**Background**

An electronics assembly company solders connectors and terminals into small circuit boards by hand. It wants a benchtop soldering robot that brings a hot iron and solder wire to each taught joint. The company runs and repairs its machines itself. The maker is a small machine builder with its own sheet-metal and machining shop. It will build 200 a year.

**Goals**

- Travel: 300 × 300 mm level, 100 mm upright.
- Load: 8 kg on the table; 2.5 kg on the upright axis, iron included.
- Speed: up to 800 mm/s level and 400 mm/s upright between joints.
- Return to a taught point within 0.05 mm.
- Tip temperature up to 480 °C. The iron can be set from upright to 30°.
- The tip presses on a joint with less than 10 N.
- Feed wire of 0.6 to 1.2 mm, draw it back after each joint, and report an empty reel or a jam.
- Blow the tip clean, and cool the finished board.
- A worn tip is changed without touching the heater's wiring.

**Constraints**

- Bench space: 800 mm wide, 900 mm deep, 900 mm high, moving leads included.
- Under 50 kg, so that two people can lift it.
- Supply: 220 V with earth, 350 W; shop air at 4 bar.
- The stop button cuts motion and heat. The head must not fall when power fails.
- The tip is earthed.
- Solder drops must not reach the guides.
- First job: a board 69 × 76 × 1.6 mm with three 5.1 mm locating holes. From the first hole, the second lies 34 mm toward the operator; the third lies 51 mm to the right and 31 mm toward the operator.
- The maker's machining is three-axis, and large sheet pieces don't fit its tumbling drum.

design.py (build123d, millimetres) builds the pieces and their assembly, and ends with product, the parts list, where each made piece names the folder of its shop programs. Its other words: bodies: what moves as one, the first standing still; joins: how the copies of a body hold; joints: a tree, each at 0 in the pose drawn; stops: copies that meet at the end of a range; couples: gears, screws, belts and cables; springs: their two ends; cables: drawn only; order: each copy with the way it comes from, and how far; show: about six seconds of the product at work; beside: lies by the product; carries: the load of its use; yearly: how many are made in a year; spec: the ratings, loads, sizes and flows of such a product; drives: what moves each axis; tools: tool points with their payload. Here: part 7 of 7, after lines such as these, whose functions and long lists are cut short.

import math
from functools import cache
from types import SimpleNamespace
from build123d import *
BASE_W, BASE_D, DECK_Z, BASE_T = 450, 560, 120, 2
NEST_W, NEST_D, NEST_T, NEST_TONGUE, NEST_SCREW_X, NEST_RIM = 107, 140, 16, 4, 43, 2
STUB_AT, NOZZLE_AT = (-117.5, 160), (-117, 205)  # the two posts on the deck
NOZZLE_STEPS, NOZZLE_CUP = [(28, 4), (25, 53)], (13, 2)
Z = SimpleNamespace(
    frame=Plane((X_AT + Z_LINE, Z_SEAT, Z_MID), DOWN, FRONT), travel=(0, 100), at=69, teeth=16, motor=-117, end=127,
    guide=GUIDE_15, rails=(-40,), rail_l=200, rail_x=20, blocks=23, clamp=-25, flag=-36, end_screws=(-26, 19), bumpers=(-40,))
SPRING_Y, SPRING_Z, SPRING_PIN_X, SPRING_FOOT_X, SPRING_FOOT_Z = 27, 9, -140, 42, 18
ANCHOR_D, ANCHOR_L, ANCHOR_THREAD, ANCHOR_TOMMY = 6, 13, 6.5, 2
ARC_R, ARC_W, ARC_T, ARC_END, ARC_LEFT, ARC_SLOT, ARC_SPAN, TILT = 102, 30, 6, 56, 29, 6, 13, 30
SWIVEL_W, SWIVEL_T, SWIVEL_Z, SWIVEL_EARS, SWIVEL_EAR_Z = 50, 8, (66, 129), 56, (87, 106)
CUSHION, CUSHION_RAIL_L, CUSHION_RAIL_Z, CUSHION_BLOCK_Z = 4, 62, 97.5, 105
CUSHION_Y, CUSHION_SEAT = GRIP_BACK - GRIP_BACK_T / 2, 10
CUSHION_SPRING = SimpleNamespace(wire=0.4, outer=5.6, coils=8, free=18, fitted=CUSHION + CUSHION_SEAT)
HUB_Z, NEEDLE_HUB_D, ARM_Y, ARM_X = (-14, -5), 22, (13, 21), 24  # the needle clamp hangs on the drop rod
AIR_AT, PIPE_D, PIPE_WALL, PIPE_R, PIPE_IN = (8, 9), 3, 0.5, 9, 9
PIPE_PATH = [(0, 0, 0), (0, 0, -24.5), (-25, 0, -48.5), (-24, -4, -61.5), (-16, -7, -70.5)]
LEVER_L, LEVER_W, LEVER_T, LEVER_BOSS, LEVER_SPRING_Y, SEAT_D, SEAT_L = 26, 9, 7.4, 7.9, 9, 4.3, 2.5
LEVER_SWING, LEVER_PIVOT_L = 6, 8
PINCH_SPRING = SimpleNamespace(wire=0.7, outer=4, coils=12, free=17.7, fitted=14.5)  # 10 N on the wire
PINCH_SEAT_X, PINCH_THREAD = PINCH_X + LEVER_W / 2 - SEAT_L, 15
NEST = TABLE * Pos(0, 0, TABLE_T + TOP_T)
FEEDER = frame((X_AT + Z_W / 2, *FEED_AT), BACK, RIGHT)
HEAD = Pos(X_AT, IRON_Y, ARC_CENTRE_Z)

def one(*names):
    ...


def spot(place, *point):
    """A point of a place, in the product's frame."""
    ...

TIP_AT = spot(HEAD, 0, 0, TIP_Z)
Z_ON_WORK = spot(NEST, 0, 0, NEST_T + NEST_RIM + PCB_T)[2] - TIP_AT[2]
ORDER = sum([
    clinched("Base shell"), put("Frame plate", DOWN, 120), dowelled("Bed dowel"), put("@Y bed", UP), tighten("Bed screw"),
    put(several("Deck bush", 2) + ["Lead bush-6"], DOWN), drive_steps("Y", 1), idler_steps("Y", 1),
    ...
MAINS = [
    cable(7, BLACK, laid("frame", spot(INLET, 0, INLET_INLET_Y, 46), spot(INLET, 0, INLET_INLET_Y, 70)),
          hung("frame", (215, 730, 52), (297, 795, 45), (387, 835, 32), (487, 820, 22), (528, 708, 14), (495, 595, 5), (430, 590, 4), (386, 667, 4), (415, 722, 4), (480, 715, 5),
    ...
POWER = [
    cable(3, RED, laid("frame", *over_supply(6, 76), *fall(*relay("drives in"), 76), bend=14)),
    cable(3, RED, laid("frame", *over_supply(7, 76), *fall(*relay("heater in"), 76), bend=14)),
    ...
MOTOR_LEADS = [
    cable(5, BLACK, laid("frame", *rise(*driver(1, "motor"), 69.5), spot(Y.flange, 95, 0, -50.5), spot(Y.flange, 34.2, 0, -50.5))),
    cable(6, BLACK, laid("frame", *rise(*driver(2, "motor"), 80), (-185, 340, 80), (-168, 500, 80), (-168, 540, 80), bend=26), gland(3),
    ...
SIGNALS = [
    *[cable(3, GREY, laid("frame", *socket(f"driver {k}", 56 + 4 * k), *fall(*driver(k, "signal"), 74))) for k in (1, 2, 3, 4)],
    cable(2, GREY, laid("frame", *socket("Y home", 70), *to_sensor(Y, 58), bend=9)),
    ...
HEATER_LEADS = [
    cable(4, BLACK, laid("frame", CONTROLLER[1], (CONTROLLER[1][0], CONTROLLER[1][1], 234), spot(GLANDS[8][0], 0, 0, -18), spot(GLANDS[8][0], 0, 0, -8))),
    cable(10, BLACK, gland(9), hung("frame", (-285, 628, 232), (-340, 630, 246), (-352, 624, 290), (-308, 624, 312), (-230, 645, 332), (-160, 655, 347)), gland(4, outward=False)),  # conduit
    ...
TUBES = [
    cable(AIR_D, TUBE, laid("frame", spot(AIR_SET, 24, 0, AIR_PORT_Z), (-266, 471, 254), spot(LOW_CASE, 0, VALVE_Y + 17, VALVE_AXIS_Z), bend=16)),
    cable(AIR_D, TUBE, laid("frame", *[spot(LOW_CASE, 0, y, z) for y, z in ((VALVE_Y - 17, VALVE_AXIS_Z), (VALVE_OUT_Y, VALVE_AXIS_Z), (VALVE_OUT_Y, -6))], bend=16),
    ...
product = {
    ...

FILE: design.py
    "stops": [
        {"joint": "cushion", "at": 0, "between": one("Cushion stop screw", "Spring cap")},
        {"joint": "cushion", "at": CUSHION, "between": one("Iron clamp", "Spring cap")},
        *[{"joint": "tilt", "at": end, "between": one("Arc nut", "Arc bracket")} for end in (0, TILT)],
        {"joint": "lever", "at": LEVER_SWING, "between": one("Pinch wheel", "Wire guide")},
    ],

    "springs": [
        {"copy": "Balance spring-1", "from": ["carriage", spot(Z.place, SPRING_PIN_X + ANCHOR_D / 2, SPRING_Y, SPRING_Z)],
         "to": ["slide", spot(Z.carriage, SPRING_FOOT_X - ANCHOR_D / 2, SPRING_Y, SPRING_Z)]},
        {"copy": "Cushion spring-1", "from": ["swivel", spot(HEAD, 0, CUSHION_Y, SWIVEL_Z[1])], "to": ["iron", spot(HEAD, 0, CUSHION_Y, SWIVEL_Z[1] - CUSHION_SPRING.fitted)]},
        {"copy": "Pinch spring-1", "from": ["carriage", spot(FEEDER, PINCH_SEAT_X + PINCH_SPRING.fitted, LEVER_SPRING_Y, LEVER_T / 2)],
         "to": ["lever", spot(FEEDER, PINCH_SEAT_X, LEVER_SPRING_Y, LEVER_T / 2)]},
    ],
    # Rated is half the holding torque at the pitch radius, peak 80% of it. Both, and the payloads, hold below 80 mm/s;
    # at top speed about 45 N are left: the X unit asks 36 at 3 m/s2, and the table with 8 kg asks 27 at 2.5
    "drives": [
        {"joint": "Y", "by": ["Motor-1", "Motor rotor-1"], "rated": 62, "peak": 100, "speed": 800},
        {"joint": "X", "by": ["Motor-2", "Motor rotor-2"], "rated": 62, "peak": 100, "speed": 800},
        {"joint": "Z", "by": one("Z motor", "Z motor rotor"), "rated": 78, "peak": 125, "speed": 400, "brake": True},
        {"joint": "feed rotor", "by": one("Feed motor", "Feed motor rotor"), "rated": 0.21, "peak": 0.33, "speed": 360},
    ],
    "tools": [{"on": "Iron tip-1", "at": TIP_AT, "payload_kg": 2.5}, {"on": "Nest-1", "at": spot(NEST, 0, 0, NEST_T), "payload_kg": 8}],
    "carries": [{"on": one("Nest"), "newtons": 80}],
    # Supply rails
    #   220 V 3.4 A:      cord, inlet with switch and a T5 A fuse, filter, supply; earth on a stud of its own in the floor pan, and on one in the base shell
    #   Tip's earth:      tip, stem, heater clamp, its tag, the iron's plug and lead, terminal strip, down the left post to the stud in the base shell
    #   24 V 14.6 A:      the supply. Unswitched, 1 A: motion board, fan, both valves; by the stop button, relay coil and brake
    #   24 V drives, 6 A: first pole of the stop relay, 1.5 mm2, looped through the four drivers
    #   24 V heat, 5.4 A: second pole of the stop relay, 1.5 mm2, up the left post to the temperature controller
    #   5 V 1 A:          converter on the motion board: controller, sensors, panel board, pendant; by the stop button, the drivers' inputs
    # Motors and heater
    #   Y, 2.8 A: driver 1, lead in the base.  X, 2.8 A: driver 2, cable behind the left post.
    #   Z, 2.8 A: driver 3, and feed, 1.5 A: driver 4, both by the loom up the right post. The motors have no encoders
    #   Z brake, 0.21 A: socket brake, by the loom. It closes when the stop is pressed or the drives' rail falls under 20 V
    #   Heater and thermocouple: temperature controller, conduit, terminal strip in the junction box, iron's lead and plug
    # Inputs and outputs of the motion board, by socket
    #   Y home: lead in the base.  X home: lead up the right post.  head sensors (Z home, wire out, pulses of the pinch wheel): the loom
    #   stop: one NC contact feeds the relay's coil, and so cuts drives and heater; the other feeds the drivers' step inputs
    #   relay: coil, and a core back from the drives' rail; if that is live while the coil is off, the robot won't start
    #   fan, nozzle (the valve on the floor pan): their leads
    #   valve: lead up the left post, with the RS-485 pair by which console and pendant set and show the tip's temperature
    #   panel: keys, display, start.  pendant and I/O: RS-232
    # Air, from the shop's hose to the filter regulator's left port, then at 4 bar: by the valve in the valve case to the blow pipe, and by the one on the floor pan to the nozzle post
    "cables": MAINS + POWER + MOTOR_LEADS + SIGNALS + HEATER_LEADS + TUBES,
    "beside": one("Mains plug"),
    "order": ORDER,
    "show": [
        {"move": {"Z": 80}, "seconds": 0.6},
        {"move": {"Y": 190, "X": 6}, "seconds": 1},
        {"move": {"Z": Z_ON_WORK}, "seconds": 0.5},
        {"move": {"feed rotor": -60}, "seconds": 0.5},
        {"move": {"Z": 55, "feed rotor": -42}, "seconds": 0.3},
        {"move": {"Y": 152, "X": 2}, "seconds": 0.4},
        {"move": {"Z": Z_ON_WORK}, "seconds": 0.3},
        {"move": {"feed rotor": -102}, "seconds": 0.5},
        {"move": {"Z": 95, "feed rotor": -84}, "seconds": 0.5},
        {"move": {"X": 145, "Y": 280}, "seconds": 0.8},
        {"move": {"X": -140, "Y": 0}, "seconds": 1.2},
        {"move": {"X": 0}, "seconds": 0.6},
    ],
    "spec": {
        "grams": 39000,
        "volts": 220, "watts": 350,
        "hot": {"Heater-1": 480, "Heater shank-1": 80},
        "flows": [
            {"of": "air", "bar": 4, "in": spot(HEAD, *AIR_AT, HUB_Z[1] + 12), "out": spot(HEAD * Pos(*AIR_AT, HUB_Z[0] + PIPE_IN), *(0.1 * Vector(PIPE_PATH[-2]) + 0.9 * Vector(PIPE_PATH[-1]))), "bore": 1.5},
            {"of": "air", "bar": 4, "in": (*NOZZLE_AT, DECK_Z - 14), "out": (*NOZZLE_AT, DECK_Z + NOZZLE_STEPS[1][1] - 4), "bore": 2},
        ],
    },
}
